**Product**
Wire-free robotic lawn mower for private gardens.

**Who needs it, and why**
- Our customers buy online, set the mower up alone and won't lay a boundary wire.
- Each return costs us two parcel trips, so it must arrive whole and be easy to repair.

**Goals**
- Keep a lawn of 800 m² cut, with one full pass every two days.
- Cut at least 160 mm wide, at 25 to 50 mm height, set from the phone.
- Climb 40% slopes.
- Run 1.25 h on a charge, at 50 W average.
- The customer changes blades and battery with ordinary hand tools, without exposing the electronics.

**Limits**
- At most 600 x 450 x 270 mm and 9 kg.
- IP45; years of sun and rain.
- People will pick it up by any edge of its body.
- In its carton it survives a 600 mm drop; the packaging holds the shock to 40 g.

**Safety**
- IEC 60335-2-107. Blades at rest within 2 s of a stop or lift.
- It notices knocks and lifts.
- The owner can disable it, so that a child can't start it.

**Must work with**
- Our dock, entered nose first: a tongue 70 mm wide with two charging pads, 34 mm apart and 10 mm tall, centred 109 mm above the ground. It gives 29.4 V and 1.5 A for a 25.2 V battery.
- Our satellite reference antenna, and our app over mobile network and Bluetooth.

**Volume and price**
- 20,000 a year.
- Shop price €900; factory cost under €350.

**Maker**
- A plastics moulder with hand assembly.
- The largest press closes with 800 t. There is no paint line.

## Design

## What slope, lawn and carton ask

- **Climbing.** 9 kg on 40% (21.8°) pulls back with 33 N. Rolling in grass, taken as a tenth of the weight, adds 8 N. The drive must push 41 N.
- **Energy.** 50 W x 1.25 h = 62.5 Wh. Seven 18650 cells in series give 25.2 V x 2.5 Ah = 63 Wh, with hardly any reserve.
- **Lawn.** A 180 mm cut at 22 m/min covers 297 m² a charge. If half is lost to overlap and turns, 800 m² takes 5.4 charges. With 1.25 h of mowing and 1.7 h of charging each, that is 16 h of the 48.
- **Carton.** At 40 g the 0.45 kg battery pushes with 177 N.

## Four choices that set the layout

| Question | Chosen | Rejected, and why |
|---|---|---|
| Drive | Two driven rear wheels, two casters | Four driven wheels: two more gearmotors (0.52 kg each) and wheels (0.3 kg each), less 0.35 kg of casters, bring 8.1 kg to 9.4 kg |
| Knocks | Whole shell floats on rubber | Motor current alone: its threshold must lie above the 41 N of a climb; the shell reports at 16 N |
| Blades | Four small swinging blades on a disc | Rigid bar: a stone can take the rotor's whole 15 J; a 2.5 g blade that folds back brings about 0.6 J |
| Cutting height | Lift the cutter, about 0.8 kg | Lift the chassis: up to 88 N, and moving wheel mounts |

The price also favours one driven pair and a cutter motor without a belt.

The cutter stands 185 mm ahead of the rear axle. A caster sweeps a 67 mm radius round its swivel and clears the blade guard by 8 mm.

## Wheels that climb

The wheels are 212 mm over their studs. Each needs 41 N x 0.106 m / 2 = 2.2 N m. The 42 mm planetary gearmotor gives 3 N m rated and 4.5 N m peak; 22 m/min needs 33 of its 36 rpm.

A rear wheel carries about 30 N, as two thirds of the weight should lie there. The gearbox bearings are rated for 200 N. The wheel's middle stands 37 mm outside the mounting face, so kerb knocks still need a test. Three screws at 33.5 mm radius take the peak torque with 45 N each.

A polypropylene wheel seated for 21.8 mm directly on a 10 mm hexagon would see 4,500 / (2 x 2.9² x 21.8) = 12 MPa at its corners. A die-cast hub with a 17 mm hexagon brings that to 4 MPa.

## A cutter that moves up and down

The disc runs directly on a 50 W motor: 50 W at 2,850 rpm is 0.17 N m, with 0.3 N m peak. Blade tips run at 90 mm radius, 8 mm inside the guard.

The motor's cup slides 40 mm on two 8 mm rails, moved by an M8 screw 14 mm behind them. The bushes are 20 mm apart, so thrust can jam the slide only above a friction of 20 / (2 x 14) = 0.7. With the cutter's weight 33 mm ahead of the rails and friction of 0.1, lifting takes about 12 N; the drive gives 50 N. At 1.25 mm a turn the screw locks itself. A rubber bellows closes the moving gap.

## A shell that feels, and must bear lifting

Four rubber posts give about 8 N/mm together. On 40% the 1.6 kg shell sags 5.8 / 8 = 0.7 mm, so 2 mm can count as a knock. Magnets in the shell pass Hall sensors inside the sealed chassis, and no cable crosses. Collars end the float at 7 mm backward and 3.5 mm forward or sideways.

Each post's rubber holds a ball under the shell. If the chassis hung on a 4 mm bar of that rubber through the ball, and one post carried the whole 73 N, the bar would see 73 / (2 x 12.6 mm²) = 2.9 MPa in shear. Rubber mounts usually carry well under 1 MPa, and a torn bar drops the chassis. So a stainless pin, 4 mm thick and 35 mm long, crosses each ball, and its ends stand in windows of the collar. Once the shell has risen 1 mm, the pins meet the windows' upper edges and carry the chassis. A jerk of three times the weight on one post puts 110 N on each end of its pin, 8.5 mm from the ball: 110 x 8.5 / 6.3 mm³ = 148 MPa, where even soft stainless steel yields at about 200. The 5 mm band over each window sees at most 110 x 17 / (4 x 10 mm³) = 47 MPa, about half of what damp PA6-GF30 bears.

When the nose is lifted, the casters drop 10 mm and their magnets leave two sealed switches.

## Stop, lid and key

The stop button is also the console lid's latch. At full press it turns 7°, opens two switches and draws its nose back 1.8 mm, past a 1.5 mm catch. A spring then throws the lid open. Under it lies a magnetic key; without that, the main switch can't close.

## Keeping water out

Tub and lid squeeze a 5 mm foam cord to 3.4 mm. Screw bosses are blind on the wet side. Wheel shafts have lip seals, and the stop switches have rubber boots. The battery has its own bay and hatch below.

## Materials and processes

At 20,000 a year moulds pay. The shell's outline, 0.545 x 0.405 m at 30 MPa, needs at most 6.6 MN, so it can be one moulding on the 800 t press. Colour is in the plastic. ASA covers the body, which stands in the sun; cheaper ABS serves the chassis beneath.

| Pieces | Material | Process, and what it asks |
|---|---|---|
| Shell, cover, surround, bezel, console lid, stop button, safety key, rear panel, wheel covers, caster halves | ASA | Injection moulding; draft, even walls |
| Tub, chassis lid, hatch | ABS | Injection moulding; slides for the tub's motor seats |
| Drive wheels | PP | Injection moulding; slides for the tread |
| Guard | PP-GF30 | Injection moulding |
| Disc, motor cup, bridge, clamp ring, caster beam and forks, post heads and caps | PA6-GF30 | Injection moulding; stiff under load; slides for the windows in the caps' collars |
| Pinion; lift gear | POM; PA6 | Injection moulding |
| Wheel hubs, motor flanges | Aluminium A380 | Die casting; only the seal's seat is bored |
| Cutter hub | Aluminium 6061-T6 | Turning, for true running |
| Blades | Stainless 420 | Stamped, hardened, ground |
| Spindles, rain pins; lead screw | Stainless 304 | Cold heading; turning and thread rolling |
| Caster axles; blade screws | Steel C10C; 23MnB4 | Cold heading, zinc plated |
| Posts, bellows, boots | EPDM | Rubber moulding |
| Charging contacts | Phosphor bronze | Stamping, nickel plated |
| Gasket, battery pads; keypad film | Foam; PET | Die cutting |
| Button and lid springs | Stainless 304 | Coiling |
| Circuit boards | FR4 | Etched, reflowed |

Motors, battery, bearings, seals, antennas, switches, magnets and standard pins and screws are bought.

## Cables

The cutter's lead has a loop for its 40 mm travel. Leads to the chassis lid are long enough to lay it beside the tub. The 5 V lift switches have four-way plugs, which fit no three-way 3.3 V sensor socket. Leads from the nose enter through two grommets.

## Assembly and service

1. Wheel drives, rails, cutter unit, bridge and main board go into the tub.
2. Bellows, caster beam and guard follow from below.
3. The chassis lid, with its console, closes the room; rear panel and posts follow, and a pin is pressed through each post's collar and ball.
4. Battery, hatch, casters, wheels and disc are fitted.
5. The shell is screwed to its posts, and the cover hides those screws.

Blades need a 3 mm hex key. The battery lies behind six cross-head screws. With the shell off, a wheel comes off after its cover and one M5 screw.

## Check against the brief

| Target | Verdict |
|---|---|
| 600 x 450 x 270 mm, 9 kg | Met: about 545 x 405 x 245 mm, 8.1 kg |
| Cut 160 mm wide, 25 to 50 mm high | Met: 180 mm, 20 to 60 mm |
| 800 m² in two days | To be tested; 16 h worked out |
| 40% slope | Torque met: 3 N m for 2.2; grip on wet grass, and standing still without the key, to be tested. The rear wheels must push 41 N under a load of about 60 N; if they slip, they need taller studs or more of the weight |
| 1.25 h at 50 W | To be tested; 63 Wh leaves 1% spare, which ageing soon takes, so the pack needs 3 Ah cells (76 Wh) |
| IP45, sun and rain | To be tested; the PP wheels need a UV-stabilised grade |
| Blades at rest in 2 s | To be tested; 3.5 x 10⁻⁴ kg m² x 298 rad/s / 0.17 N m = 0.6 s |
| Knock and lift, rest of the standard | Lift of the tail missed until the feeler is in; all to be tested |
| Disabled by its owner | Met: no start without the key |
| Lifting by any edge, carton drop | To be tested; one post's pin bears three times the chassis' weight at 148 MPa. If the shell bore the chassis in the carton, 40 g would put 73 N x 40 / 8 = 365 N on each pin end, or 490 MPa, and 155 MPa in the band over each window: the packaging must hold the chassis itself, or pins and bands must be thicker |
| Blades and battery changed at home | Met: hex key and screwdriver do it from below; the boards stay behind the bay's roof, which has only a 12 x 14 mm hole for the lead |
| Dock | Contact spacing and height agree; docking to be tested |
| Reference antenna and app | To be tested, with setting the height by phone; receiver, modem and Bluetooth are aboard |
| 800 t press, no paint | Met: 6.6 MN of 7.8; coloured plastic |
| €350 factory cost | Not costed; parts, moulds and labour must be priced before release. ABS inside, one driven pair and the beltless cutter serve it |

Trade-offs that I accept, the first three only with the remedy named:
- A lift of the tail alone is left to the inertial sensor. That must let 21.8° of slope pass, so on the level, with the casters swung forward by reversing, the rear wheels can rise 344 mm x 0.37 = 127 mm, and the tail's edge still higher, over running blades. A sprung feeler under the tail must stop them as the rear wheels leave the ground; rough lawn may cause false stops. Its hinge and reach, its sealed switch and a lead into the tub have still to be worked out.
- No brake holds the wheels, only shorted windings and gearing, and without the key gearing alone; creep on a slope must be measured. If it creeps with the key out, both wheel motors need spring-closed brakes, good for 33 N x 0.106 m / 2 = 1.75 N m at each wheel, and the battery needs its 3 Ah cells all the more, as holding the brakes open costs charge. The motors' ends stand only 64 mm apart, with both leads between them, so the brakes' room would have to be worked out too.
- The cutter's shaft relies on the motor's own sealed bearings. Whether they keep jets out stays open until the IP45 test; if they leak, a shaft seal must go between hub and motor, where room must first be made.
- At the lowest cut the guard hangs 16 mm above the ground and may touch bumps.

Feeler, 3 Ah cells and any brakes or shaft seal are still missing from the model below. I hold its release until the feeler and the 3 Ah cells are in, the cost is known and the mower stays put on 40% without its key.

design.py (build123d, millimetres) builds the pieces and their assembly, and ends with product, the parts list, where each made piece names the folder of its shop programs. Its other words: bodies: what moves as one, the first standing still; joins: how the copies of a body hold; joints: a tree, each at 0 in the pose drawn; after: joints that move first; holds_by: the pair that keeps a setting, or hand, or load; lifted: off the floor for this move; stops: copies that meet at the end of a range; loops: pins that close a linkage; couples: gears, screws, belts and cables; followers: pushed along until they touch; rolls: how it runs on the floor; springs: their two ends; cables: drawn only; order: each copy with the way it comes from, and how far; show: about six seconds of the product at work; comes_out: pulls right out; along: threaded on before the wire is fixed; slings: cloth or cord fast to two bodies; limbs: a latch, tab or flap that bends as part of its piece; yearly: how many are made in a year; spec: the ratings, loads, sizes and flows of such a product; drives: what moves each axis; tools: tool points with their payload. Part 1 of 4:

FILE: design.py
"""Wire-free robotic lawn mower: two driven wheels, two casters, a four-blade disc on a powered lift, a floating shell.

Body pieces are drawn in the mower's own frame: X forward, Y left, Z up, the origin on the ground under the rear axle.
"""
import math
from functools import cache

from build123d import *


CUT, KEEP = Mode.SUBTRACT, Mode.INTERSECT
DRAFT, PRESS, GLUE = 1, 0.06, 0.1  # degrees; how much smaller a hole is than what is pressed into it, and how much larger than what is glued in
SEAT_PRESS, SEAT_LAND = 0.09, 2.8  # the same for a bush or ball bearing in a moulded seat, and the length of its straight land
# Thread-forming screws: thread, length, pilot, clearance, boss
BIG, MID, SMALL = (4.2, 16, 3.3, 4.6, 8.4), (3.5, 13, 2.8, 3.9, 7), (2.9, 9.5, 2.3, 3.2, 6)
PILOT, CLEAR, BOSS = 2, 3, 4


def both(*places):
    """Each place and its mirror image on the right side."""
    return [(x, side * y, *rest) for x, y, *rest in places for side in (1, -1)]


def polar(radius, count, start=0, centre=(0, 0)):
    turns = [math.radians(start + 360 * k / count) for k in range(count)]
    return [(centre[0] + radius * math.cos(a), centre[1] + radius * math.sin(a)) for a in turns]


def lean(height, angle=DRAFT):
    return abs(height) * math.tan(math.radians(angle))


def outline(points, radius=0):
    """A flat polygon; radius rounds all its corners, or each by its own."""
    face = Face(Wire.make_polygon([(x, y, 0) for x, y in points]))
    for point, r in zip(points, radius if isinstance(radius, (list, tuple)) else [radius] * len(points)):
        if r:
            face = face.fillet_2d(r, [face.vertices().sort_by_distance((*point, 0))[0]])
    return face if face.normal_at().Z > 0 else -face


def oblong(x0, x1, y0, y1, radius=0):
    return outline([(x0, y0), (x1, y0), (x1, y1), (x0, y1)], radius)


def disk(d, x=0, y=0):
    return Face(Wire.make_circle(d / 2, Plane((x, y, 0))))


def hexagon(across_flats, x=0, y=0):
    return outline(polar(across_flats / math.sqrt(3), 6, 0, (x, y)))


def grown(face, amount):
    return Face(face.outer_wire().offset_2d(amount)) if abs(amount) > 1e-6 else face


def prism(face, z0, z1, draft=DRAFT, plane=Plane.XY):
    """The outline at z0, carried to z1; it narrows on the way by the draft."""
    if not draft:
        return Solid.extrude(plane * Pos(0, 0, z0) * face, plane.z_dir * (z1 - z0))
    ends = ((z0, face), (z1, grown(face, -lean(z1 - z0, draft))))
    return Solid.make_loft([(plane * Pos(0, 0, z) * f).outer_wire() for z, f in ends], ruled=True)


def pins(places, d, z0, z1, draft=DRAFT, plane=Plane.XY):
    """Round posts or holes, d across at z0, narrowing toward z1 by the draft."""
    way, high, tip = plane.z_dir * (1 if z1 > z0 else -1), abs(z1 - z0), d / 2 - lean(z1 - z0, draft)
    feet = [Plane(plane.from_local_coords((x, y, z0)), x_dir=plane.x_dir, z_dir=way) for x, y, *_ in places]
    return [Solid.make_cone(d / 2, tip, high, foot) if draft else Solid.make_cylinder(d / 2, high, foot) for foot in feet]


def pilots(places, screw, z, depth, plane=Plane.XY, draft=0.5):
    """Cored holes for thread-forming screws, each with a lead-in; depth is signed."""
    return pins(places, screw[PILOT] + 0.2 * draft, z, z + depth, draft, plane) + pins(places, screw[0] + 0.2, z, z + math.copysign(0.7, depth), 45, plane)


def pressed_seats(places, d, z, depth):
    """Seats for bushes and bearings that are pressed in up to a shoulder: a lead-in, a taper that grips more and more, and a straight land; depth is signed."""
    land = z + depth - math.copysign(SEAT_LAND, depth)
    return pins(places, d - SEAT_PRESS, land, z + depth, 0) + pins(places, d - SEAT_PRESS, land, z, -0.55) + pins(places, d + 0.6, z, z + math.copysign(0.7, depth), 30)


def rib(a, b, thick, z0, z1):
    """A straight rib from a to b in plan, rooted at z0."""
    turn = math.degrees(math.atan2(b[1] - a[1], b[0] - a[0]))
    return Pos(*a) * Rot(0, 0, turn) * prism(oblong(0, math.dist(a, b), -thick / 2, thick / 2), z0, z1, 0.6)


def rooted(feature, z, size, bevel=False):
    """A rib or boss that stands on the level z, with a fillet or a bevel round its root."""
    box = feature.bounding_box()
    footed = feature + prism(oblong(box.min.X - 5, box.max.X + 5, box.min.Y - 5, box.max.Y + 5), z - 5, z, 0)
    root = footed.faces().filter_by_position(Axis.Z, z - 0.01, z + 0.01)[0].inner_wires()[0]
    return (footed.chamfer(size, None, root.edges()) if bevel else footed.fillet(size, root.edges())).split(Plane.XY.offset(z))


def eased(room, radius, toward):
    """A room with the edges of those of its faces rounded that look that way; cut from a moulding, it leaves round inside corners."""
    faces = room.faces().filter_by(lambda face: face.normal_at().dot(Vector(toward)) > 0.5)
    return room.fillet(radius, faces.edges())


def section(points, radius=0):
    """A half section (radius, height) to revolve about Z."""
    return Plane.XZ * outline(points, radius)


def spun(points, radius=0):
    return Solid.revolve(section(points, radius), 360, Axis.Z)


def ring(bore, outside, z0, z1):
    return spun([(bore / 2, z0), (outside / 2, z0), (outside / 2, z1), (bore / 2, z1)])


def across(points, reach, radius=0):
    """A side profile (x, z) carried from the left side to the right."""
    return prism(outline(points, radius), -reach, reach, 0, Plane.XZ)


def around(shape, count, start=0):
    return [Rot(0, 0, start + 360 * k / count) * shape for k in range(count)]


# ---------------------------------------------------------------- outer skin
SHELL_WALL, COVER_WALL = 3, 3
SKIRT_Z, FOOT_Z = 44, 30

# Cover: control sections from the tail edge to the nose edge; each runs from the centre line over bonnet, shoulder and wing to the side edge.
COVER_NET = [
    [(-98, 0, 234), (-97, 45, 234), (-95, 95, 236), (-91, 114, 237), (-87, 123, 238), (-84, 127, 238), (-80, 130, 238)],
    [(-83, 0, 242), (-82, 45, 242), (-80, 95, 242), (-77, 115, 241), (-74, 124, 240), (-72, 128, 239), (-70, 132, 238)],
    [(-50, 0, 245), (-50, 50, 245), (-50, 104, 245), (-48, 120, 242), (-47, 128, 240), (-46, 132, 239), (-46, 135, 237)],
    [(10, 0, 245), (10, 60, 245), (10, 118, 244), (10, 129, 241), (10, 136, 238), (10, 139, 236), (10, 142, 233)],
    [(80, 0, 243), (80, 60, 243), (80, 120, 241), (80, 134, 235), (80, 144, 230), (80, 148, 227), (80, 151, 224)],
    [(140, 0, 238), (140, 60, 238), (140, 120, 235), (140, 138, 227), (140, 151, 221), (140, 156, 217), (140, 159, 213)],
    [(195, 0, 232), (195, 60, 232), (195, 120, 228), (194, 141, 216), (193, 157, 208), (192, 162, 204), (192, 165, 199)],
    [(245, 0, 223), (245, 60, 223), (245, 121, 219), (243, 145, 201), (241, 164, 195), (240, 168, 189), (239, 171, 183)],
    [(287, 0, 213), (287, 60, 213), (285, 123, 209), (281, 147, 185), (277, 169, 180), (273, 173, 173), (269, 176, 166)],
    [(328, 0, 200), (327, 60, 200), (324, 124, 196), (317, 148, 169), (308, 173, 164), (296, 178, 151), (286, 180, 139)],
    [(372, 0, 181), (371, 60, 181), (366, 123, 178), (353, 148, 153), (340, 175, 146), (314, 182, 130), (292, 183, 120)],
    [(412, 0, 162), (411, 60, 162), (402, 119, 158), (386, 147, 143), (364, 177, 131), (328, 184, 118), (295, 185, 113)],
]
# Shell body: sections from the tail round to the nose. Rails: foot, skirt top, shoulder, ledge, wall top, deck edge.
BODY_NET = [
    [(-102, 0, 30), (-98, 0, 76), (-96, 0, 110), (-95, 0, 130), (-89, 0, 232), (-76, 0, 236)],
    [(-101, 55, 30), (-97, 55, 76), (-95, 55, 110), (-94, 55, 130), (-88, 52, 233), (-75, 48, 237)],
    [(-99, 111, 30), (-95, 109, 76), (-93, 107, 110), (-92, 106, 130), (-86, 101, 234), (-73, 90, 238)],
    [(-86, 138, 30), (-83, 135, 76), (-81, 133, 110), (-80, 132, 130), (-75, 124, 235), (-63, 108, 238)],
    [(-40, 146, 30), (-40, 143, 76), (-40, 140, 110), (-40, 138, 130), (-40, 130, 235), (-36, 113, 238)],
    [(10, 156, 30), (10, 152, 76), (10, 148, 100), (10, 145, 115), (10, 135, 232), (10, 117, 238)],
    [(65, 182, 30), (65, 179, 76), (65, 168, 95), (65, 152, 98), (65, 141, 225), (65, 120, 235)],
    [(110, 186, 30), (110, 183, 76), (110, 173, 95), (110, 157, 98), (110, 148, 219), (110, 121, 231)],
    [(150, 191, 30), (150, 188, 76), (150, 178, 95), (150, 162, 98), (150, 154, 211), (150, 121, 227)],
    [(200, 199, 30), (200, 195, 76), (200, 184, 96), (200, 168, 99), (200, 160, 198), (198, 120, 220)],
    [(250, 204, 30), (250, 200, 76), (250, 188, 96), (250, 172, 100), (248, 164, 181), (242, 119, 211)],
    [(295, 205, 30), (295, 201, 76), (295, 188, 96), (293, 173, 100), (290, 165, 163), (280, 117, 201)],
    [(335, 202, 30), (334, 198, 76), (332, 185, 95), (327, 169, 100), (320, 159, 152), (307, 113, 193)],
    [(364, 194, 30), (360, 189, 76), (354, 177, 94), (346, 163, 100), (339, 152, 150), (323, 110, 188)],
    [(388, 177, 30), (383, 173, 76), (372, 164, 93), (361, 152, 100), (354, 140, 153), (335, 103, 185)],
    [(404, 148, 30), (399, 146, 76), (386, 140, 93), (373, 131, 100), (367, 122, 162), (344, 90, 183)],
    [(415, 110, 30), (411, 109, 76), (397, 105, 93), (383, 100, 100), (377, 95, 169), (349, 68, 183)],
    [(423, 58, 30), (419, 58, 75), (405, 56, 92), (390, 54, 100), (384, 52, 170), (352, 38, 183)],
    [(425, 0, 30), (421, 0, 75), (407, 0, 92), (392, 0, 100), (385, 0, 170), (353, 0, 183)],
]
SKIRT_BLEND, LEDGE_BLEND, DECK_BLENDS, FIRST_SECTION = 4, 18, (7, 20), 18  # the loft starts and ends in the middle of the left side
# Nose: sections from its step round to the centre line. Rails: foot inside the skirt, lower and upper edge of the bevel, shelf under the cover, end inside the body.
NOSE_NET = [
    [(296, 197, 70), (296, 193, 104), (290, 179, 113), (289, 174, 142), (284, 152, 146)],
    [(312, 197, 70), (311, 193, 105), (308, 179, 114), (306, 172, 139), (301, 150, 143)],
    [(334, 194, 70), (332, 190, 108), (328, 177, 118), (324, 169, 136), (315, 146, 140)],
    [(358, 186, 70), (355, 182, 115), (349, 170, 126), (344, 162, 138), (331, 140, 142)],
    [(380, 170, 70), (376, 166, 124), (368, 156, 135), (361, 149, 143), (344, 130, 146)],
    [(395, 144, 70), (390, 141, 132), (383, 135, 145), (375, 129, 151), (354, 114, 153)],
    [(407, 108, 70), (402, 106, 136), (395, 104, 150), (387, 100, 156), (363, 90, 158)],
    [(415, 58, 70), (410, 57, 138), (403, 56, 153), (394, 54, 158), (369, 50, 160)],
    [(418, 0, 70), (413, 0, 138), (405, 0, 153), (396, 0, 158), (370, 0, 160)],
]
NOSE_BLENDS, NOSE_BACK = (2.5, 4, 5), Plane((296, 196, 83), z_dir=(1, -0.45, -0.03))  # the step's flat face, which meets the shoulder in a V
# Fender and tail deck: sections from the foot of the arch over the wheel to the tail. Rails: flange, crease, swell, end inside the body.
FENDER_NET = [
    [(85, 200, 30), (126, 200, 30), (138, 184, 30), (156, 142, 30)],
    [(83, 197, 70), (121, 197, 70), (133, 181, 70), (151, 141, 70)],
    [(79, 194, 105), (117, 193, 110), (129, 177, 111), (145, 139, 114)],
    [(70, 191, 138), (109, 189, 156), (119, 174, 160), (130, 134, 166)],
    [(55, 189, 160), (88, 187, 190), (96, 172, 195), (104, 128, 200)],
    [(38, 188, 174), (61, 186, 211), (65, 171, 216), (69, 122, 217)],
    [(18, 187, 182), (30, 184, 223), (31, 169, 227), (33, 116, 227)],
    [(-5, 186, 183), (-5, 183, 226), (-5, 168, 229), (-5, 112, 229)],
    [(-42, 182, 180), (-42, 178, 225), (-40, 163, 228), (-34, 108, 228)],
    [(-76, 170, 178), (-73, 166, 224), (-68, 153, 227), (-52, 101, 228)],
    [(-100, 150, 176), (-96, 146, 222), (-89, 136, 225), (-62, 91, 227)],
    [(-114, 112, 175), (-110, 110, 220), (-101, 103, 223), (-68, 74, 225)],
    [(-119, 55, 175), (-114, 55, 218), (-104, 52, 221), (-70, 41, 224)],
    [(-120, 0, 175), (-115, 0, 217), (-105, 0, 220), (-71, 0, 224)],
]
FENDER_BLENDS = (4, 7)
ROOT_FILLET = [(0, 14, 1), (20, 14, 5), (50, 12, 4), (75, 8, 3), (110, 13, 8), (180, 13, 9), (260, 6, 9), (500, 6, 20)]  # distance from the arch's foot, the fillet's radius there, the step between its sections
FILLET_SPAN, FILLET_SUNK = 3, 0.2  # steps in one loft; how far its edges lie under the faces
ARCH_LINE = [(104, 50), (102, 90), (99, 122), (93, 146), (81, 169), (63, 189), (40, 204), (17, 212), (-1, 213), (-21, 211), (-41, 207), (-60, 201), (-85, 197), (-105, 195)]
TAIL_EDGE = (-125, 190)
NOSE_STEP = (378, 387, 52)  # the skirt rises between these x to this height
NOSE_NOTCH = (75, 82, 57)  # half widths at top and bottom, height


def corners(points, radii, most=0.34):
    """A control polygon whose inner corners are blended over the given lengths."""
    points = [Vector(p) for p in points]
    out = [points[0]]
    for a, b, c, r in zip(points, points[1:], points[2:], radii):
        out += [b + (a - b) * min(r / (a - b).length, most), b, b + (c - b) * min(r / (c - b).length, most)]
    return out + [points[-1]]


def refined(points, closed=False):
    """The same cubic B-spline on twice as many control points."""
    if closed:
        around = zip(points[-1:] + points[:-1], points, points[1:] + points[:1])
        return [q for a, b, c in around for q in ((a + b * 6 + c) / 8, (b + c) / 2)]
    inner = [q for a, b, c in zip(points, points[1:], points[2:]) for q in ((a + b * 6 + c) / 8, (b + c) / 2)]
    return [points[0], (points[0] + points[1]) / 2, *inner, points[-1]]


def flipped(p):
    return Vector(p.X, -p.Y, p.Z)


def turned(grid):
    return [list(row) for row in zip(*grid)]


def sunk(grid, depth, closed=False):
    """The grid moved along its normals: the other face of a wall."""
    def normal(i, j):
        row, n = grid[i], len(grid[i])
        along = row[(j + 1) % n] - row[j - 1] if closed else row[min(j + 1, n - 1)] - row[max(j - 1, 0)]
        return (grid[min(i + 1, len(grid) - 1)][j] - grid[max(i - 1, 0)][j]).cross(along).normalized()
    return [[p + normal(i, j) * depth for j, p in enumerate(row)] for i, row in enumerate(grid)] if depth else grid


def curve(points, closed=False):
    n = len(points)
    knots = range(n + 1) if closed else [0] * 4 + [k + 2 for k in range(n - 4)] + [n - 1] * 4
    return Edge.make_bspline(points, list(knots), 3, periodic=closed)


def lines(*points):
    return [Edge.make_line(a, b) for a, b in zip(points, points[1:])]


def on_plane(points, plane):
    return [p - plane.z_dir * (p - plane.origin).dot(plane.z_dir) for p in points]


def capped(rings):
    """A solid whose side is lofted round through the grid's profiles; its first and last ring are flat."""
    profiles = [Wire([curve(column)]) for column in turned(rings)]
    side = Shell.make_loft(profiles + profiles[:1]).face()
    return Solid(Shell([side, *(Face(Wire([rim])) for rim in side.edges() if rim.is_closed)])).fix()


@cache
def cover_grid():
    rows = [[Vector(p) for p in row] for row in COVER_NET]
    rows = [refined(refined([flipped(p) for p in row[:0:-1]] + row)) for row in rows]
    return turned([refined(column) for column in turned(rows)])


def slab(top, bottom):
    """The solid between two grids of the same size."""
    sheets = [Shell.make_loft([Wire([curve(row)]) for row in grid]).face() for grid in (top, bottom)]
    rims = [Face.make_surface_from_curves(a, b) for a, b in zip(*(s.edges() for s in sheets))]
    return Solid(Shell(sheets + rims)).fix()


@cache
def cover_skin():
    return slab(cover_grid(), sunk(cover_grid(), -COVER_WALL))


DECK = Plane((130, 0, 222), x_dir=(1, 0, -0.09), z_dir=(0.09, 0, 1))


@cache
def body_grid():
    def section(foot, skirt, shoulder, ledge, top, edge):
        inner = (130 + (edge[0] - 130) * 0.55, edge[1] * 0.6)
        wall = Vector(ledge) + (Vector(top) - Vector(ledge)).normalized() * LEDGE_BLEND
        return [*corners([foot, skirt, shoulder], [SKIRT_BLEND]), Vector(ledge), *corners([wall, top, edge, (*inner, 222 - 0.09 * (inner[0] - 130))], DECK_BLENDS)]
    half = [section(*row) for row in BODY_NET]
    rings = turned([refined(row) for row in half + [[flipped(p) for p in row] for row in half[-2:0:-1]]])
    rings = [refined(ring, True) for ring in rings]
    return [ring[FIRST_SECTION:] + ring[:FIRST_SECTION] for ring in rings]


@cache
def shell_body(inset=0.0):
    rings = sunk(body_grid(), -inset, True)
    rings = [[Vector(p.X, p.Y, FOOT_Z - inset) for p in rings[0]], *rings[1:-1], on_plane(rings[-1], DECK.offset(-inset))]
    return capped(rings)


def swept(half):
    """Sections of the left side, then their mirror images, with as many again between them."""
    return turned([refined(column) for column in turned(half + [[flipped(p) for p in row] for row in half[-2::-1]])])


def bar(net, blends, inset, end_plane):
    """A loft round the body whose back lies inside it; it ends on that plane at the left, and on its mirror image at the right."""
    inward = math.copysign(inset, net[-1][0][0] - net[0][0][0])
    rows = sunk(swept([refined(corners(row, [b + inset for b in blends], 0.44)) for row in net]), inward)
    rows = [[*row, row[-1] + row[0] - row[4]] for row in rows[:len(rows) // 2 + 1]]
    rows[0] = [end_plane.intersect(Axis(p, q - p)) for p, q in zip(*rows[:2])]
    rows += [[flipped(p) for p in row] for row in rows[-2::-1]]
    return Solid.make_loft([Wire([curve(row), *lines(row[-1], back, row[0])]) for *row, back in rows])


@cache
def fender(inset=0.0):
    """Both arches and the tail deck."""
    return bar(FENDER_NET, FENDER_BLENDS, inset, Plane.XY.offset(FOOT_Z - 4 - inset))


@cache
def nose(inset=0.0):
    return bar(NOSE_NET, NOSE_BLENDS, inset, NOSE_BACK.offset(inset))


@cache
def root_balls():
    """A ball rolled along the corner between fender and body, from the left foot to the tail: its centre, its radius and the ways to both faces."""
    walls = [solid.faces().sort_by(SortBy.AREA)[-1] for solid in (fender(), shell_body())]
    corner = max((shell_body() + fender()).split(Plane.XZ, Keep.BOTTOM).edges().filter_by(lambda e: (e @ 0.5).Z > 200 and abs((e @ 0.5).Y) > 130), key=lambda e: e.length)
    balls, run = [], 4
    while run < corner.length - 8:
        low, high = next(pair for pair in zip(ROOT_FILLET, ROOT_FILLET[1:]) if run < pair[1][0])
        _, radius, step = Vector(low) + (Vector(high) - Vector(low)) * ((run - low[0]) / (high[0] - low[0]))
        share = run / corner.length
        centre = corner @ (share if (corner @ 0).Z < (corner @ 1).Z else 1 - share)
        for _ in range(8):
            feet = [Plane(wall.location_at(centre).position, z_dir=wall.normal_at(centre)) for wall in walls]
            (m, n), (a, b) = (f.z_dir for f in feet), (radius - f.to_local_coords(centre).Z for f in feet)
            centre += (m * (a - b * m.dot(n)) + n * (b - a * m.dot(n))) / (1 - m.dot(n) ** 2)
        balls.append((centre, radius, -m, -n))
        run += step
    return balls


@cache
def root_fillet(inset=0.0):
    """Its edges end just under the faces that it joins."""
    rows = []
    for centre, radius, m, n in root_balls():
        r, middle = radius + inset, (m + n).normalized()
        a, b = centre + m * (r + FILLET_SUNK), centre + n * (r + FILLET_SUNK)
        rows.append([a, (centre + middle * (r - 0.05)) * 2 - (a + b) / 2, b, centre + middle * (r / middle.dot(m) + 5)])
    sections = [Wire([Edge.make_bezier(a, bow, b), *lines(b, back, a)]) for a, bow, b, back in rows + [[flipped(p) for p in row] for row in rows[::-1]]]
    count = round((len(sections) - 1) / FILLET_SPAN)
    ends = [round((len(sections) - 1) * k / count) for k in range(count + 1)]
    sides = [face for i, j in zip(ends, ends[1:]) for face in Shell.make_loft(sections[i:j + 1]).faces()]
    return Solid(Shell([*sides, Face(sections[0]), Face(sections[-1])])).fix()


@cache
def shell_form(inset=0.0):
    with BuildPart() as form:
        for part in (shell_body, nose, fender, root_fillet):
            add(part(inset))
    return form.part


@cache
def skirt_cut():
    """All that lies under the shell's lower edge."""
    (x0, x1, step_z), (top, foot, notch_z) = NOSE_STEP, NOSE_NOTCH
    arch_x = ARCH_LINE[0][0]
    with BuildPart() as cut:
        with BuildSketch(Plane.XZ):
            with BuildLine():
                Spline(*ARCH_LINE)
                Polyline(ARCH_LINE[-1], TAIL_EDGE, (-160, TAIL_EDGE[1]), (-160, 0), (460, 0), (460, step_z), (x1, step_z), (x0, SKIRT_Z), (arch_x + 6, SKIRT_Z))
                RadiusArc((arch_x + 6, SKIRT_Z), ARCH_LINE[0], 6)
            make_face()
        extrude(amount=240, both=True)
        with BuildSketch(Plane.YZ.offset(400)):
            Polygon((-foot - 2, step_z - 1), (foot + 2, step_z - 1), (top, notch_z), (-top, notch_z), align=None)
        extrude(amount=60)
    return cut.part


# ---------------------------------------------------------------- shell, cover, surround, bezel
# Surround: stations from the tail to the nose; outer edge, lip of the funnel, foot of the funnel with its height.
SURROUND_NET = [
    ((-76, 0), (-61, 0), (-34, 0, 225)), ((-75, 52), (-60, 48), (-34, 32, 225)), ((-68, 95), (-54, 84), (-31, 60, 225)),
    ((-35, 114), (-22, 98), (-6, 68, 224)), ((25, 122), (30, 104), (40, 72, 223)), ((100, 122), (100, 106), (100, 76, 220)),
    ((172, 121), (168, 106), (160, 76, 217)), ((235, 118), (226, 102), (206, 71, 213)), ((272, 102), (257, 88), (241, 58, 209)),
    ((285, 58), (267, 50), (248, 30, 207)), ((287, 0), (269, 0), (250, 0, 207)),
]
SEAM = 0.4
COVER_SCREWS = both((-33, 122), (150, 134), (351, 116))  # a driver reaches them from below, past the chassis
SURROUND_SCREWS = both((60, 113), (222, 109))
SEAT_DEPTH, SEAT_D, SEAT_DRAFT = 15, 8.4, 3  # the shell's sunk seats for those bosses
POSTS = both((-64, 101, 178), (346, 76, 122))  # x, y and the height of the foot
POST_HIGH, POST_SEAT_D, POST_SOCKET = 46, 17, (20, 3.5)  # a ring under each seat takes the post's head
POST_HEAD, POST_STOP = (14, 4, 20), (17, 3)  # a hexagon: across flats, height, taper; the flange under it, which meets the collar
POST_BALL, BALL_Z = (10, 7), 32  # the ball under the flange and its neck; the ball's height over the post's foot
POST_PIN, PIN_PLAY = (4, 35), 1.2  # ISO 2338; it crosses the ball, and its ends stand with that play in windows of the collar, so that the chassis hangs on steel when the shell is lifted
HEAD_Z = POST_HIGH - POST_HEAD[1]
POST_TOPS = [(x, y, z + HEAD_Z) for x, y, z in POSTS]  # the origins of the heads
BUMP_MAGNETS, BUMP_MAGNET, BUMP_MAGNET_Z = both((262, 90)), (12, 4), 187
DRAIN_AT, DRAIN_D = (296, 0), 8  # in the deck under the cover
WINDOW = (58, 53, 93, 149, 17)  # half widths at top and bottom, lower and upper edge, corner
WINDOW_X, WINDOW_BEVEL, BEZEL_DEEP, BEZEL_WALL, BARB, BARB_Y = 415, 32, 13, 2.2, 0.6, (15, 25)
BARB_Z = (WINDOW[2], 145.6)  # where the lower and the upper barbs meet the back of the shell's wall


@cache
def crown(x, y):
    """The plane that touches the cover's outer face above that place."""
    point, normal = max(cover_skin().find_intersection_points(Axis((x, y, 0), (0, 0, 1))), key=lambda hit: hit[0].Z)
    return Plane(point, z_dir=normal)


def seat_z(x, y):
    return round(crown(x, abs(y)).origin.Z) - SEAT_DEPTH


def surround_ring(rail, grow=0.0):
    half = [Vector(row[rail]) for row in SURROUND_NET]
    ring = refined(half + [flipped(p) for p in half[-2:0:-1]], True)
    return [p + Vector(0, 0, 1).cross(b - a).normalized() * grow for a, p, b in zip(ring[-1:] + ring, ring, ring[1:] + ring[:1])]


def console_hole(rail, grow):
    return prism(Face(Wire([Edge.make_spline(surround_ring(rail, grow), periodic=True)])), 195, 260, 0)


@cache
def surround_grid():
    edge, lip = ([Vector(p.X, p.Y, crown(p.X, abs(p.Y)).origin.Z) for p in surround_ring(rail)] for rail in (0, 1))
    return turned([refined(corners(row, [5])) for row in zip(edge, lip, surround_ring(2))])


def left_half(top, bottom, run_on=5):
    """The wall between two ring-shaped grids, from the tail to the nose on the left side."""
    sections = [rows[-run_on:] + rows[:len(rows) // 2 + run_on + 1] for rows in (turned(top), turned(bottom))]
    return slab(*sections).split(Plane.XZ, Keep.BOTTOM)


def seats(wall=0.0):
    """The shell's sunk seats for screws, posts and magnets: their rooms, or with a wall their outsides."""
    rows = [(x, y, seat_z(x, y), SEAT_D) for x, y in COVER_SCREWS + SURROUND_SCREWS]
    rows += [(x, y, z + POST_HIGH + SHELL_WALL, POST_SEAT_D) for x, y, z in POSTS]
    rows += [(x, y, BUMP_MAGNET_Z, BUMP_MAGNET[0] + GLUE) for x, y in BUMP_MAGNETS]
    return [Solid.make_loft([Wire.make_circle(d / 2 + 0.75 * wall + lean(h, SEAT_DRAFT), Plane((x, y, z - wall + h))) for h in (0, 16, 32)]) for x, y, z, d in rows]


def post_hexagon(play=0.0):
    """It finds its socket in the shell, and keeps the head from turning under the screw."""
    flats, high, taper = POST_HEAD
    ends = ((0, flats), (high, flats - 2 * lean(high, taper)))
    return Solid.make_loft([Pos(0, 0, z) * hexagon(size + play).outer_wire() for z, size in ends], ruled=True)


def window(grow=0.0, deep=20):
    """The docking window: a funnel that narrows into the nose."""
    top, bottom, z0, z1, r = WINDOW
    rim = outline([(-bottom, z0), (bottom, z0), (top, z1), (-top, z1)], r)
    return prism(grown(rim, grow + lean(5, WINDOW_BEVEL)), WINDOW_X + 2, WINDOW_X - deep, WINDOW_BEVEL, Plane.YZ)


def drain():
    return Solid.make_loft([Wire.make_circle(DRAIN_D / 2, Plane((*DRAIN_AT, z))) for z in (180, 200, 220)])


@cache
def shell_moulding():
    with BuildPart() as shell:
        add(shell_form())
        add([skirt_cut(), console_hole(1, -2)], mode=CUT)
        add(shell_form(SHELL_WALL), mode=CUT)
        add([cup & shell_body(SHELL_WALL / 2) for cup in seats(SHELL_WALL)])
        add([pins([p], POST_SOCKET[0], p[2] + POST_HIGH + 1, p[2] + POST_HIGH - POST_SOCKET[1], 3)[0] for p in POSTS])
        add(seats() + [Pos(*p) * post_hexagon(0.2) for p in POST_TOPS], mode=CUT)
        holes = [pins([p], MID[CLEAR], seat_z(*p) + 1, seat_z(*p) - 4, 0)[0] for p in COVER_SCREWS + SURROUND_SCREWS]
        holes += [pins([p], MID[CLEAR], p[2] + POST_HIGH - 1, p[2] + POST_HIGH + 4, 0)[0] for p in POSTS]
        add([*holes, window(deep=12)], mode=CUT)
    return shell.part


@cache
def make_shell():
    with BuildPart() as shell:
        add(shell_moulding())
        add(drain(), mode=CUT)
    return shell.part


def hung_bosses(places):
    """Screw bosses under the cover's face, down to the shell's seats, and their pilots."""
    bosses = [pins([p], MID[BOSS] - 0.4, seat_z(*p), seat_z(*p) + SEAT_DEPTH + 5, -DRAFT)[0] for p in places]
    return [b.split(crown(*p).offset(-COVER_WALL / 2), Keep.BOTTOM) for b, p in zip(bosses, places)], [h for p in places for h in pilots([p], MID, seat_z(*p), 11)]


@cache
def make_cover():
    bosses, holes = hung_bosses(COVER_SCREWS)
    with BuildPart() as cover:
        add(cover_skin())
        add(console_hole(0, SEAM), mode=CUT)
        add(bosses)
        add(holes, mode=CUT)
    return cover.part


@cache
def make_surround():
    bosses, holes = hung_bosses(SURROUND_SCREWS[::2])
    top, (edge, *under) = surround_grid(), sunk(surround_grid(), -COVER_WALL, True)
    with BuildPart() as surround:
        add(left_half(top, [[Vector(p.X, p.Y, q.Z) for p, q in zip(surround_ring(0, -0.1), edge)], *under]))
        add(bosses)
        add(holes, mode=CUT)
        mirror(about=Plane.XZ)
    return surround.part


@cache
def make_bezel():
    with BuildPart() as bezel:
        add(window(-0.05, BEZEL_DEEP))
        add(nose(), mode=KEEP)
        for z, way in zip(BARB_Z, (-1, 1)):  # barbs that catch behind the shell's wall
            catch = max(p.X for p, _ in nose(SHELL_WALL).find_intersection_points(Axis((0, BARB_Y[1], z), (1, 0, 0)))) - 0.15
            add([window(BARB + lean(1, WINDOW_BEVEL), BEZEL_DEEP) & prism(oblong(WINDOW_X - BEZEL_DEEP + 1, catch, side * BARB_Y[0], side * BARB_Y[1]), z - way * 15, z + way * 5, 0) for side in (1, -1)])
        add(window(-BEZEL_WALL - 0.4, BEZEL_DEEP + 1), mode=CUT)
    return bezel.part


# ---------------------------------------------------------------- console lid and stop button
CONSOLE_ARC = [(-25, 244), (110, 235.5), (240, 219)]  # the top of lid and button, seen from the side
CONSOLE_SIDE, CONSOLE_NOSE, CONSOLE_CORNER = [(-22, 50), (120, 67), (232, 55)], 238, 34
CONSOLE_WALL, CONSOLE_CHAMFER, CONSOLE_ROUND, CONSOLE_DRAFT, CONSOLE_BASE = 2.2, 4, 7, 4, 205
LID_X, BUTTON_X = 20, (-21, 19)
LID_EDGE = ((LID_X, 230), (238, 207))  # its lower edge, where it lies on the chassis
LID_PIVOT, LID_LUG_Y, LID_GUSSET_Z, LID_OPENS = (222, 203), 22, 209, 80  # its spring holds it wide open
BUTTON_PIVOT, BUTTON_LUG_Y, BUTTON_TRAVEL = (13, 222), 52.5, 7
BUTTON_PIN_Y = 58  # the pins end flush with the button's sides
CONSOLE_DECK = 216
HINGE_PIN, LID_PIN, HINGE_LUG = (3, 16), (3, 60), (7, 4)  # ISO 2338 dowel pins; the lug's width and thickness
BUTTON_SEAT, LID_SEAT = HINGE_PIN[0] - 0.05, LID_PIN[0] - PRESS  # both pins are tight in the chassis
BUTTON_SPRINGS, BUTTON_POST_Z = both((-8, 32)), 229
STOP_SWITCHES, BOOT_TOP, BOOT_GAP = both((-10, 13)), 221, 0.8  # the button moves 2.8 here; the switches open after 1.8, before the latch lets go
LATCH_TIP, LATCH_Z, LATCH_HALF = 21.6, (236, 237.4, 240.4), 7  # the button's nose, which catches the lid by 1.5: underside, foot and top of its ramp; a lid that is forced turns the button, and so stops the mower
LATCH_SLOT = (42, 235.9, 239.4)  # in the lid's rear wall: half width, sill, top; the long sill springs over the ramp, so that shutting the lid trips no switch
LID_SPRING = dict(wire=1.2, coil=5.4, pitch=1.35, turns=21.5, leg=20, preload=115)  # 110 N mm when the lid is shut, which its weight turns with 80
LID_SPRING_HALF = LID_SPRING["pitch"] * LID_SPRING["turns"] / 2
BUTTON_HEEL = CONSOLE_DECK + lean(BUTTON_PIVOT[0] - BUTTON_X[0] + 1.5, BUTTON_TRAVEL)  # its heel lands when it is pressed, its toe when it is let go
BUTTON_EDGE = [(BUTTON_X[0] - 6, BUTTON_HEEL), (BUTTON_X[0] + 4, BUTTON_HEEL), (BUTTON_PIVOT[0] + 2, CONSOLE_DECK + 0.8), (BUTTON_PIVOT[0] + 3, CONSOLE_DECK), (BUTTON_X[1] + 0.4, CONSOLE_DECK)]


@cache
def console_plan(grow):
    rear, middle, front = CONSOLE_SIDE
    with BuildSketch() as plan:
        with BuildLine():
            for side in (1, -1):
                ThreePointArc(*[(x, side * y) for x, y in CONSOLE_SIDE])
            ThreePointArc(front, (CONSOLE_NOSE, 0), (front[0], -front[1]))
            Line(rear, (rear[0], -rear[1]))
        make_face()
        ends = plan.vertices().group_by(Axis.X)
        fillet(ends[-1], CONSOLE_CORNER)
        fillet(plan.vertices().group_by(Axis.X)[0], 14)
    edges = grown(plan.face(), grow).edges()
    return Face(Wire([e if e.geom_type == GeomType.LINE else Edge.make_three_point_arc(e @ 0, e @ 0.5, e @ 1) for e in edges]))


@cache
def console_form(inset=0.0):
    """Lid and button as one bevelled pad, or the rounded room inside it."""
    with BuildPart() as form:
        extrude(Pos(0, 0, CONSOLE_BASE - inset) * console_plan(1.5 - inset), 45 + inset, dir=(0, 0, 1))
        draft(form.faces().sort_by(Axis.Z)[1:-1], Plane.XY.offset(CONSOLE_BASE - inset), CONSOLE_DRAFT)
        with BuildSketch(Plane.XZ):
            with BuildLine():
                top = ThreePointArc(*[(x, z - inset) for x, z in CONSOLE_ARC])
                Polyline(top @ 1, (245, 218 - inset), (245, 190), (-30, 190), (-30, 244 - inset), top @ 0)
            make_face()
        extrude(amount=80, both=True, mode=KEEP)
        rim = form.faces().filter_by(GeomType.CYLINDER).sort_by(SortBy.AREA)[-1].edges()
        if inset:
            fillet(rim, CONSOLE_ROUND - inset)
        else:
            chamfer(rim, CONSOLE_CHAMFER)
    return form.part


def lid_edge_z(x):
    (x0, z0), (x1, z1) = LID_EDGE
    return z0 + (z1 - z0) * (x - x0) / (x1 - x0)


def lug(pivot, y, root_z):
    """A hinge lug, round about its pin and drafted toward its root."""
    (x, z), (wide, thick) = pivot, HINGE_LUG
    way, flare = math.copysign(1, root_z - z), lean(root_z - z, 4)
    side = outline([(x - wide / 2, z - way * wide / 2), (x + wide / 2, z - way * wide / 2), (x + wide / 2 + flare, root_z), (x - wide / 2 - flare, root_z)], [3, 3, 0, 0])
    return prism(side, -80, 80, 0, Plane.XZ) & prism(oblong(x - 12, x + 12, y - thick / 2 + 0.1, y + thick / 2 - 0.1), z - way * wide / 2, root_z, -0.5)


def pin_hole(pivot, d, reach=80):
    return pins([pivot], d, -reach, reach, 0, Plane.XZ)


def lid_spring_plane():
    """X runs along the spring's legs. The left one lies on the mound's front edge, the right one under a fin of the lid."""
    dx, dz = MOUND_X[1] - LID_PIVOT[0], lid_edge_z(MOUND_X[1]) - LID_PIVOT[1]
    slope = math.atan2(dz, dx) - math.asin((LID_SPRING["coil"] + LID_SPRING["wire"]) / 2 / math.hypot(dx, dz))
    return Plane((LID_PIVOT[0], 0, LID_PIVOT[1]), x_dir=(math.cos(slope), 0, math.sin(slope)), z_dir=(0, 1, 0))


def lid_spring_tips():
    """Of the chassis' leg and the lid's."""
    return [(LID_SPRING["leg"], -way * LID_SPRING["coil"] / 2, way * LID_SPRING_HALF) for way in (1, -1)]


@cache
def make_lid_spring():
    wire, coil = LID_SPRING["wire"], LID_SPRING["coil"]
    with BuildPart() as spring:
        extrude(disk(coil + wire + 0.04) - disk(coil - wire - 0.04), LID_SPRING_HALF + wire / 2 + 0.02, both=True)
        add([pins([(y, z)], wire, 0, x, 0, Plane.YZ)[0] for x, y, z in lid_spring_tips()])
    return spring.part


def latch_slot(reach):
    half, sill, top = LATCH_SLOT
    return prism(oblong(-half, half, sill, top, 1), LID_X + 2 * CONSOLE_WALL, LID_X - reach, -DRAFT, Plane.YZ)


@cache
def make_console_lid():
    heel, toe = (lid_spring_plane().from_local_coords((x, (LID_SPRING["coil"] + LID_SPRING["wire"]) / 2)) for x in (5, 31))
    with BuildPart() as lid:
        add(console_form())
        add(across([(LID_X, LID_EDGE[0][1]), (250, lid_edge_z(250)), (250, 250), (LID_X + 0.4, 250)], 80), mode=KEEP)
        add(eased(console_form(CONSOLE_WALL) & prism(oblong(LID_X + CONSOLE_WALL, 260, -90, 90), 190, 250), CONSOLE_WALL / 2, (-1, 0, 0)), mode=CUT)
        add([lug(LID_PIVOT, side * LID_LUG_Y, 220) for side in (1, -1)])
        gusset = across([(LID_PIVOT[0] - 24, 224), (LID_PIVOT[0], LID_GUSSET_Z), (CONSOLE_NOSE, LID_GUSSET_Z), (CONSOLE_NOSE, 226)], 80) & console_form(CONSOLE_WALL / 2)
        add([gusset & rib((190, side * LID_LUG_Y), (245, side * LID_LUG_Y), 2.2, 226, 200) for side in (1, -1)])
        fin = across([(toe.X, toe.Z), (heel.X, heel.Z), (heel.X + 2, heel.Z), (heel.X + 5, toe.Z)], 80) & console_form(CONSOLE_WALL / 2)
        add(fin & rib((190, -LID_SPRING_HALF), (245, -LID_SPRING_HALF), 2.2, 226, 200))
        add([*pin_hole(LID_PIVOT, HINGE_PIN[0] + 0.25, 40), latch_slot(1)], mode=CUT)
    return lid.part


@cache
def make_stop_button():
    (x0, x1), (under, foot, top) = BUTTON_X, LATCH_Z
    with BuildPart() as button:
        add(console_form())
        add(across([*BUTTON_EDGE, (x1, 250), (x0 - 6, 250)], 80), mode=KEEP)
        add(eased(console_form(CONSOLE_WALL) & prism(oblong(-60, x1 + 0.8 - CONSOLE_WALL, -90, 90), 200, 250), CONSOLE_WALL / 2, (1, 0, 0)), mode=CUT)
        add(pins(BUTTON_SPRINGS, 9, 242.5, BUTTON_POST_Z) + pins(STOP_SWITCHES, 7, 242.5, BOOT_TOP + BOOT_GAP))
        add(across([(x1 - 0.5, under), (LATCH_TIP, under), (LATCH_TIP, foot), (x1, top), (x1 - 0.5, top)], LATCH_HALF))
        add(pins(BUTTON_SPRINGS, 5.4, BUTTON_POST_Z, BUTTON_POST_Z - 2, 10))
        add(pins(BUTTON_SPRINGS, 3, BUTTON_POST_Z - 2, 241, 0.5) + pins(STOP_SWITCHES, 3, BOOT_TOP, 241, 0.5), mode=CUT)
        add(pin_hole(BUTTON_PIVOT, HINGE_PIN[0] + 0.25), mode=CUT)
    return button.part


# ---------------------------------------------------------------- rear panel
PANEL_PLAN = [(-116, 0), (-113, 103), (-105, 125), (-90, 132), (-40, 135)]  # at the height of the band
PANEL_Z, PANEL_FRONT, PANEL_WALL, PANEL_LEAN = (61, 189), -64, 2.6, 3
PANEL_SIDE = [(PANEL_FRONT, PANEL_Z[0] - 2), (PANEL_FRONT, PANEL_Z[1] + 6), (-130, PANEL_Z[1] - 1), (-130, PANEL_Z[0] + 2)]
BAND = (121, 101, 4.5, 1)  # half width, top, how far it stands out at top and bottom
GRIP = (117, 117, 150, 3.5)  # half width, lower and upper edge, depth at the lower edge


def panel_plan(z, grow):
    (x0, _), corner, *side = PANEL_PLAN
    shift = PANEL_LEAN * (z - BAND[1]) / (PANEL_Z[1] - BAND[1])
    with BuildSketch() as plan:
        with BuildLine():
            ThreePointArc(corner, (x0, 0), (corner[0], -corner[1]))
            Polyline(corner, *side, *[(x, -y) for x, y in (*side[::-1], corner)])
        make_face()
        fillet(plan.vertices(), 12)
    return (Pos(shift, 0, z) * grown(plan.face(), grow)).outer_wire()


def panel_wall(*levels):
    return Solid.make_loft([panel_plan(z, grow) for z, grow in levels], ruled=True)


@cache
def panel_form(inset=0.0):
    (z0, z1), (band_y, band_z, high, low), (grip_y, grip_z0, grip_z1, deep) = PANEL_Z, BAND, GRIP
    with BuildPart() as form:
        add(panel_wall((z0 - 6, -inset), (z1 + 9, -inset)))
        band = outline([(-band_y - 3 + inset, z0 - 5), (band_y + 3 - inset, z0 - 5), (band_y - inset, band_z - inset), (-band_y + inset, band_z - inset)], [0, 0, 12 - inset, 12 - inset])
        add(prism(band, -90, -128, 3, Plane.YZ) & panel_wall((z0 - 4, low - inset), (band_z - 6 - inset / 2, high - inset), (band_z + 1, high - 3.2 - inset)))
        grip = oblong(-grip_y - inset, grip_y + inset, grip_z0 - inset, grip_z1 + 1, 9 + inset)
        add(prism(grip, -128, -92, 3, Plane.YZ) - panel_wall((grip_z0 - 6, -deep - 0.4 - inset), (grip_z1 + 6, 0.4 - inset)), mode=CUT)
    return form.part


def panel_tab(x, y, seat, way):
    """A tab that lies on the chassis and thickens toward the panel."""
    def end(dx):
        w, under, over = 8 - 0.01 * dx, seat + way * 0.0095 * (dx + 5), seat + way * (PANEL_TAB - 0.0095 * (dx + 4))
        return Wire.make_polygon([(x + dx, y - w, under), (x + dx, y + w, under), (x + dx, y + w, over), (x + dx, y - w, over)])
    return Solid.make_loft([end(6), end(-45)], ruled=True)


@cache
def make_rear_panel():
    with BuildPart() as panel:
        add(panel_form())
        add(across(PANEL_SIDE, 150), mode=KEEP)
        add(panel_form(PANEL_WALL), mode=CUT)
        for places, seat, way in ((PANEL_TOP_SCREWS, LID_TOP, 1), (PANEL_FOOT_SCREWS, TUB_FLOOR, -1)):
            add([panel_tab(x, y, seat, way) & panel_form(PANEL_WALL / 2) for x, y in places])
            add(pins(places, BIG[CLEAR], seat - 5, seat + 5, 0), mode=CUT)
    return panel.part


# ---------------------------------------------------------------- drive wheel and its cover (axis Z, outer face at z = 0)
AXLE_Z, CAMBER, WHEEL_MID = 106, 2, 162  # the axle's height at the middle of the tread
WHEEL_FACE, WHEEL_WIDE, TREAD_R, STUD_R, STUDS = 179.5, 33, 100.3, 106, 16
STUD_TIPS, STUD_FLANK, STUD_END, STUD_FOOT = dict(outer=(3.4, 3), inner=(3.7, 2.5)), 10, 10, TREAD_R - 1.5  # a tip's width at its outer and inner end; the slopes of flanks and ends
TREAD_LIP, RIM_BEVEL = (0.8, 3.4, 5), 16  # the lip that joins the outer studs: height, and how far in its crest and its foot end; the slope of the wheel's side
SEAT_R, BEAD, BEAD_DEEP, LIP_DEEP = 96, 0.9, 3, 7.2
WEB, HUB_D, HUB_Z, SHAFT_HEX, SHAFT_END, WHEEL_RIBS, WHEEL_RING = 3.6, 24, (-34, -12.2), 10, -15.5, 8, 50
WHEEL_GATE = (18, 0)  # a post on one rib, clear of the metal hub
DRIVE_HEX, DRIVE_Z, DRIVE_FLANGE = 17, (-36, -12), 25  # the metal hub stands 0.2 proud, so that the wheel screw clamps no plastic
DISH_R, DISH_FLOOR_R, DISH_Z, TONGUE_Z, CAP_WALL, DISH_RIB_PITCH = 76.5, 63.5, -4.5, 2.5, 2.2, 6
TONGUE = [(-80, 48.5), (29, 26)]
PANEL_GROOVE = [(-77, 25.5), (-38, 24), (11.5, 15)]


def stud(row, z0, z1):
    """One stud, from its outer end at z0 to its inner end at z1."""
    wide, slim = STUD_TIPS[row]
    def level(r):
        flare, back = lean(STUD_R - r, STUD_FLANK), lean(r - STUD_FOOT, STUD_END)
        return Wire.make_polygon([(r, -wide / 2 - flare, z0 - back), (r, wide / 2 + flare, z0 - back), (r - 0.2, slim / 2 + flare, z1 + back), (r - 0.2, -slim / 2 - flare, z1 + back)])
    return Solid.make_loft([level(STUD_FOOT), level(STUD_R)], ruled=True)


def tapered_hexagon(flats, z0, z1, draft=DRAFT):
    return Solid.make_loft([Pos(0, 0, z) * hexagon(flats - 2 * lean(z - z0, draft)).outer_wire() for z in (z0, z1)], ruled=True)

@cache
def make_wheel_hub():
    """Screwed against the end of the gearbox's shaft; the wheel is pressed on its taper, between its flange and the washer."""
    (z0, z1), seat = DRIVE_Z, HUB_Z[0]
    with BuildPart() as hub:
        add(pins([(0, 0)], DRIVE_FLANGE, z0, seat, 3) + [tapered_hexagon(DRIVE_HEX, seat, z1)])
        add([tapered_hexagon(SHAFT_HEX + 0.05, SHAFT_END, z0, -0.6), *pins([(0, 0)], 5.7, SHAFT_END, z1, 2), *pins([(0, 0)], 13, z0, z0 + 1.4, 45)], mode=CUT)
    return hub.part


@cache
def make_drive_wheel():
    mid, (z0, z1), hub = -WHEEL_WIDE / 2, HUB_Z, HUB_D / 2
    web0, web1, inner = mid - WEB / 2, mid + WEB / 2, SEAT_R + BEAD
    lip, crest, foot = TREAD_LIP
    with BuildPart() as wheel:
        revolve(section([(SEAT_R + 0.5, 0), (TREAD_R + lip - 0.1, 0), (TREAD_R + lip, -crest), (TREAD_R, -foot), (TREAD_R - lean(WHEEL_WIDE - foot, 0.55), -WHEEL_WIDE), (TREAD_R - 2.8, -WHEEL_WIDE), (TREAD_R - 3, web0),
                         (hub + 0.3, web0), (hub, z0), (0, z0), (0, z1), (hub, z1), (hub + 0.3, web1), (inner - 0.2, web1), (inner, -BEAD_DEEP - 0.5), (SEAT_R, -BEAD_DEEP), (SEAT_R, -0.6)]), Axis.Z)
        add(around(stud("outer", 0, mid - 1), STUDS) + around(stud("inner", mid + 1, 0.1 - WHEEL_WIDE), STUDS, 180 / STUDS))
        add(spun([(SEAT_R + 1.2, 0), (STUD_R + 1, -lean(STUD_R - SEAT_R - 0.2, RIM_BEVEL)), (STUD_R + 1, 1), (SEAT_R + 1.2, 1)]), mode=CUT)  # one bevel runs over lip and studs
        add(pins([WHEEL_GATE], 5, web0 + 0.5, z0))
        for start, turn in ((hub - 1, 0), (WHEEL_RING - 0.5, 180 / WHEEL_RIBS)):
            add(around(rib((start, 0), (TREAD_R - 2, 0), 2.4, web0 + 0.5, 3 - WHEEL_WIDE), WHEEL_RIBS, turn))
        add(spun([(WHEEL_RING - 1.2, web0), (WHEEL_RING + 1.2, web0), (WHEEL_RING + 1, 3 - WHEEL_WIDE), (WHEEL_RING - 1, 3 - WHEEL_WIDE)]))
        add(around(rib((SEAT_R - 7, 0), (inner + 1, 0), 2, web1 - 0.5, -LIP_DEEP), WHEEL_RIBS, 180 / STUDS))
        add(tapered_hexagon(DRIVE_HEX - PRESS, z0, z1), mode=CUT)
        add(around(prism(oblong(SEAT_R - 1, SEAT_R + 2, -3, 3), 0, -2, 3), 3), mode=CUT)  # pry notches
    return wheel.part


def dish(wall=0.0):
    """The C-shaped hollow of the wheel cover, round the tongue."""
    (x0, y0), (x1, y1) = TONGUE
    slope = (DISH_R - DISH_FLOOR_R) / (TONGUE_Z - DISH_Z)
    bowl = spun([(0, DISH_Z - wall), (DISH_FLOOR_R + wall / 4, DISH_Z - wall), (DISH_R + slope + wall * (slope + 0.25), TONGUE_Z + 1), (0, TONGUE_Z + 1)])
    tongue = grown(outline([(x0 - 20, -y0 - 4), (x1, -y1), (x1, y1), (x0 - 20, y0 + 4)], [4, 15, 15, 4]), -1.2 * wall - lean(2, 32))
    return bowl - prism(tongue, TONGUE_Z + 2, DISH_Z - 4, -32)


@cache
def make_wheel_cover():
    edge, under = SEAT_R - 0.4, TONGUE_Z - CAP_WALL
    (x0, y0), (x1, y1), (x2, y2) = PANEL_GROOVE
    groove = outline([(x0, -y0), (x1, -y1), (x2, -y2), (x2, y2), (x1, y1), (x0, y0), (x0 - 1.5, 0)], [7, 200, 6, 6, 200, 7, 100])
    with BuildPart() as cover:
        revolve(section([(0, TONGUE_Z), (DISH_R + 3, TONGUE_Z), (edge, 0.4), (edge, -BEAD_DEEP - 0.1), (SEAT_R + BEAD - 0.3, -BEAD_DEEP - 0.55), (edge - 0.2, -LIP_DEEP), (0, -LIP_DEEP)]), Axis.Z)
        add(spun([(0, under), (DISH_R + 3, under), (edge - 2.1, 0.6 - CAP_WALL), (edge - 1.8, -LIP_DEEP - 1), (0, -LIP_DEEP - 1)], [0, 0, CAP_WALL / 2, 0, 0]) - dish(CAP_WALL), mode=CUT)
        fin = Solid.make_loft([Wire.make_polygon([(r, -w, DISH_Z - 0.2), (r, w, DISH_Z - 0.2), (r, w / 2, DISH_Z + h), (r, -w / 2, DISH_Z + h)]) for r, w, h in ((26, 1, 2.2), (DISH_FLOOR_R - 2, 0.5, 0.3))], ruled=True)
        add(dish() - [Rot(0, 0, a) * fin for a in range(-132, 133, DISH_RIB_PITCH)], mode=CUT)
        add(prism(groove, TONGUE_Z + 0.5, TONGUE_Z - 0.9, 10) - prism(grown(groove, -2), TONGUE_Z + 0.6, TONGUE_Z - 1, -10), mode=CUT)
    return cover.part


# ---------------------------------------------------------------- casters
CASTER_R, CASTER_WIDE, CASTER_GROOVES, CHEEK_R, CASTER_WALL = 45, 50, 20, 37, 2.6
SWIVELS, TRAIL = both((322, 112)), 22
FORK_HALF, FORK_WALL, FORK_TOP, FORK_EYE, FORK_BOSS_Z = 30.2, 3.8, 97.5, 10.5, (93.7, 107)
B608, SHIM, CLIP = (8, 22, 7, 12.5), (12, 1), (7, 14, 0.9)  # bearing 608: bore, outside, width, inner ring; shim ring; DIN 6799 7
PIN_GRIP, PIN_HEAD, PIN_KNURL, PIN_END, PIN_LEADS = 2 * FORK_HALF + 0.6, (13, 2.5), 4, 3, dict(axle=0.6, spindle=0.3)
SPINDLE, CASTER_DROP, MAGNET_SUNK = (7.9, 55), 10, 2  # diameter and grip; it slides in its bearings when the mower is lifted, and its magnet leaves the drop switch
SMALL_MAGNET = (6, 3)


def caster_dome(inset=0.0, base=0.0):
    half = CASTER_WIDE / 2
    with BuildPart() as dome:
        with BuildSketch(Plane.XZ):
            with BuildLine():
                tread = ThreePointArc((CASTER_R - inset, 0), (CASTER_R - 2.2 - inset, 11 - 0.4 * inset), (CHEEK_R - 0.6 * inset, half - 4.5 - 0.8 * inset))
                cheek = ThreePointArc(tread @ 1, (26, half - 1.6 - inset), (14, half - inset))
                Polyline(cheek @ 1, (0, half - inset), (0, base), *([(CASTER_R - inset + 0.05, base)] if base else []), tread @ 0)
            make_face()
        revolve(axis=Axis.Z)
    return dome.part


@cache
def make_caster_half():
    half, (_, seat, wide, _) = CASTER_WIDE / 2, B608
    pegs, sockets = polar(25, 2, 45), polar(25, 2, 135)
    with BuildPart() as wheel:
        add(caster_dome())
        add(caster_dome(CASTER_WALL, -1) - pins([(0, 0)], seat + 3.6, 0, half, -DRAFT) - pins(pegs + sockets, 5, 0, half, -0.6), mode=CUT)
        groove = prism(oblong(CHEEK_R + 0.5, CASTER_R + 1, -0.8, 0.8), -1, half, -DRAFT) - caster_dome(0.8, -2)
        add(around(groove, CASTER_GROOVES, 180 / CASTER_GROOVES), mode=CUT)
        add(pressed_seats([(0, 0)], seat, half, -wide) + pins([(0, 0)], seat - 2.2, half - wide, 0, 0.7), mode=CUT)
        add(pins(pegs, 2.6, 0, -2.5, 3))
        add(pins(sockets, 2.8, 0, 12, 0.5), mode=CUT)
    return wheel.part


def fork_hood(inset=0.0, draft=0.8):
    foot, half = CASTER_R - FORK_EYE - 2, FORK_HALF - inset
    low, top = half + lean(CASTER_R - foot, draft), half - lean(FORK_TOP - CASTER_R, draft)
    return prism(outline([(-low, foot), (low, foot), (top, FORK_TOP - inset), (-top, FORK_TOP - inset)], [0, 0, 14 - inset, 14 - inset]), -50, 30, 0, Plane.YZ)


def fork_side():
    x0, x1, low = -TRAIL - FORK_EYE, -TRAIL + FORK_EYE, CASTER_R - FORK_EYE
    return [(x0 - 1, low), (x1 - 2, low), (15, 82), (14, FORK_TOP + 1), (-25, FORK_TOP + 1)]


@cache
def make_caster_fork():
    z0, z1 = FORK_BOSS_Z
    with BuildPart() as fork:
        add(fork_hood())
        add(across(fork_side(), 40, [FORK_EYE - 2, FORK_EYE + 1, 0, 0, 0]), mode=KEEP)
        add(fork_hood(FORK_WALL), mode=CUT)
        add(pins([(0, 0)], B608[3], z1, FORK_TOP - 1, -6))
        add(pins([(0, 0)], SPINDLE[0] - PRESS, z0, z1, 0) + pin_hole((-TRAIL, CASTER_R), B608[0] - PRESS) + pins([(0, 0)], B608[0] + 1, z0, z0 + 0.6, 45), mode=CUT)
    return fork.part


def pin_length(grip):
    return grip + CLIP[2] + PIN_END


def headed_pin(d, grip, lead, hollow=0.0):
    """Knurled under its head, and grooved for a clip."""
    r, (head, high), (groove, _, clip), end = d / 2, PIN_HEAD, CLIP, pin_length(grip)
    with BuildPart() as pin:
        revolve(section([(0, -high), (head / 2, -high), (head / 2, 0), (r, 0), (r, grip), (groove / 2, grip), (groove / 2, grip + clip + 0.05), (r, grip + clip + 0.05),
                         (r, end - lead), (r - lead, end), (0, end)], [0, 0.8, 0.3, 0, 0, 0, 0, 0, 0, 0, 0]), Axis.Z)
        add(pins([(0, 0)], hollow, end, end - MAGNET_SUNK, 0) if hollow else [], mode=CUT)
    return pin.part


@cache
def make_caster_pin():
    return headed_pin(B608[0], PIN_GRIP, PIN_LEADS["axle"])


@cache
def make_caster_spindle():
    return headed_pin(*SPINDLE, PIN_LEADS["spindle"], SMALL_MAGNET[0] + GLUE)


# ---------------------------------------------------------------- chassis: all of it lies under the shell
TUB_X, TUB_HALF, TUB_CORNERS, TUB_WALL = (-90, 288), 113, (20, 25), 3.3
TUB_FLOOR, DECK_FLOOR, TONGUE_FOOT, TUB_RIM, RAMP = 66, 104, 167.7, 171.6, (30, 55)
LID_UNDER, LID_TOP, LID_WALL, LIP_Z, CORD, GROOVE = 175, 178, 2.8, 168.5, 5, 4.4  # the lid's groove grips the cord, and the tongue squeezes it by a third
PANEL_TOP_SCREWS, PANEL_FOOT_SCREWS, PANEL_TAB = both((-100, 55)), both((-79, 99)), 3
LID_SCREWS, LUG_Z = both((-50, 123), (60, 123), (150, 123), (235, 123), (298, 45)), 158
BAY, BAY_CORNER, BAY_ROOF, BAY_CABLE = (-75, -27, -80, 80), 5, 140, (-57, -45, 56, 70)
HATCH_SCREWS, HATCH_WALL, GASKET, GASKET_SET = [(x, y) for x in (-84.5, -17.5) for y in (-66, 0, 66)], 3.5, (3, 5), 2
PACK, PACK_Z, PACK_Y, PAD, PAD_CORNER = (42, 130, 68), 68, -12, (20, 80, 6), 4  # the pack leaves 27 x 48 for finger and thumb on its plug
LINK_AT, LINK, LINK_HELD = (-51, 76, 84), (11.9, 5.5, 21), 10  # the foot of the battery's MR30 plug and socket, their size, and how deep the socket is pressed into its holder
MAIN_BOARD, MAIN_Z, BOARD_THICK = (-66, 80, -58, 58), 151, 1.6
MAIN_SCREWS = both((-58, 50), (72, 50))
TOWER_D, TOWER_WALL, WALL_RIBS = 9, 2.6, (72, 112, 170, 212, 250)
CABLE_FORKS = dict(cutter=(160, -71, 123, 4), dock=(195, -88, 130, 4.4), left=(170, 101, 152, 2.2), right=(170, -101, 152, 2.2))  # where a lead is gripped, and its width
# Wheel drive, measured along the axle from the mower's middle
PAD_S, PAD_BORE, PAD_D, FLANGE_THICK, FLANGE_R, O_RING = 126, 46, 54.2, 3.5, 33.5, (46, 2)
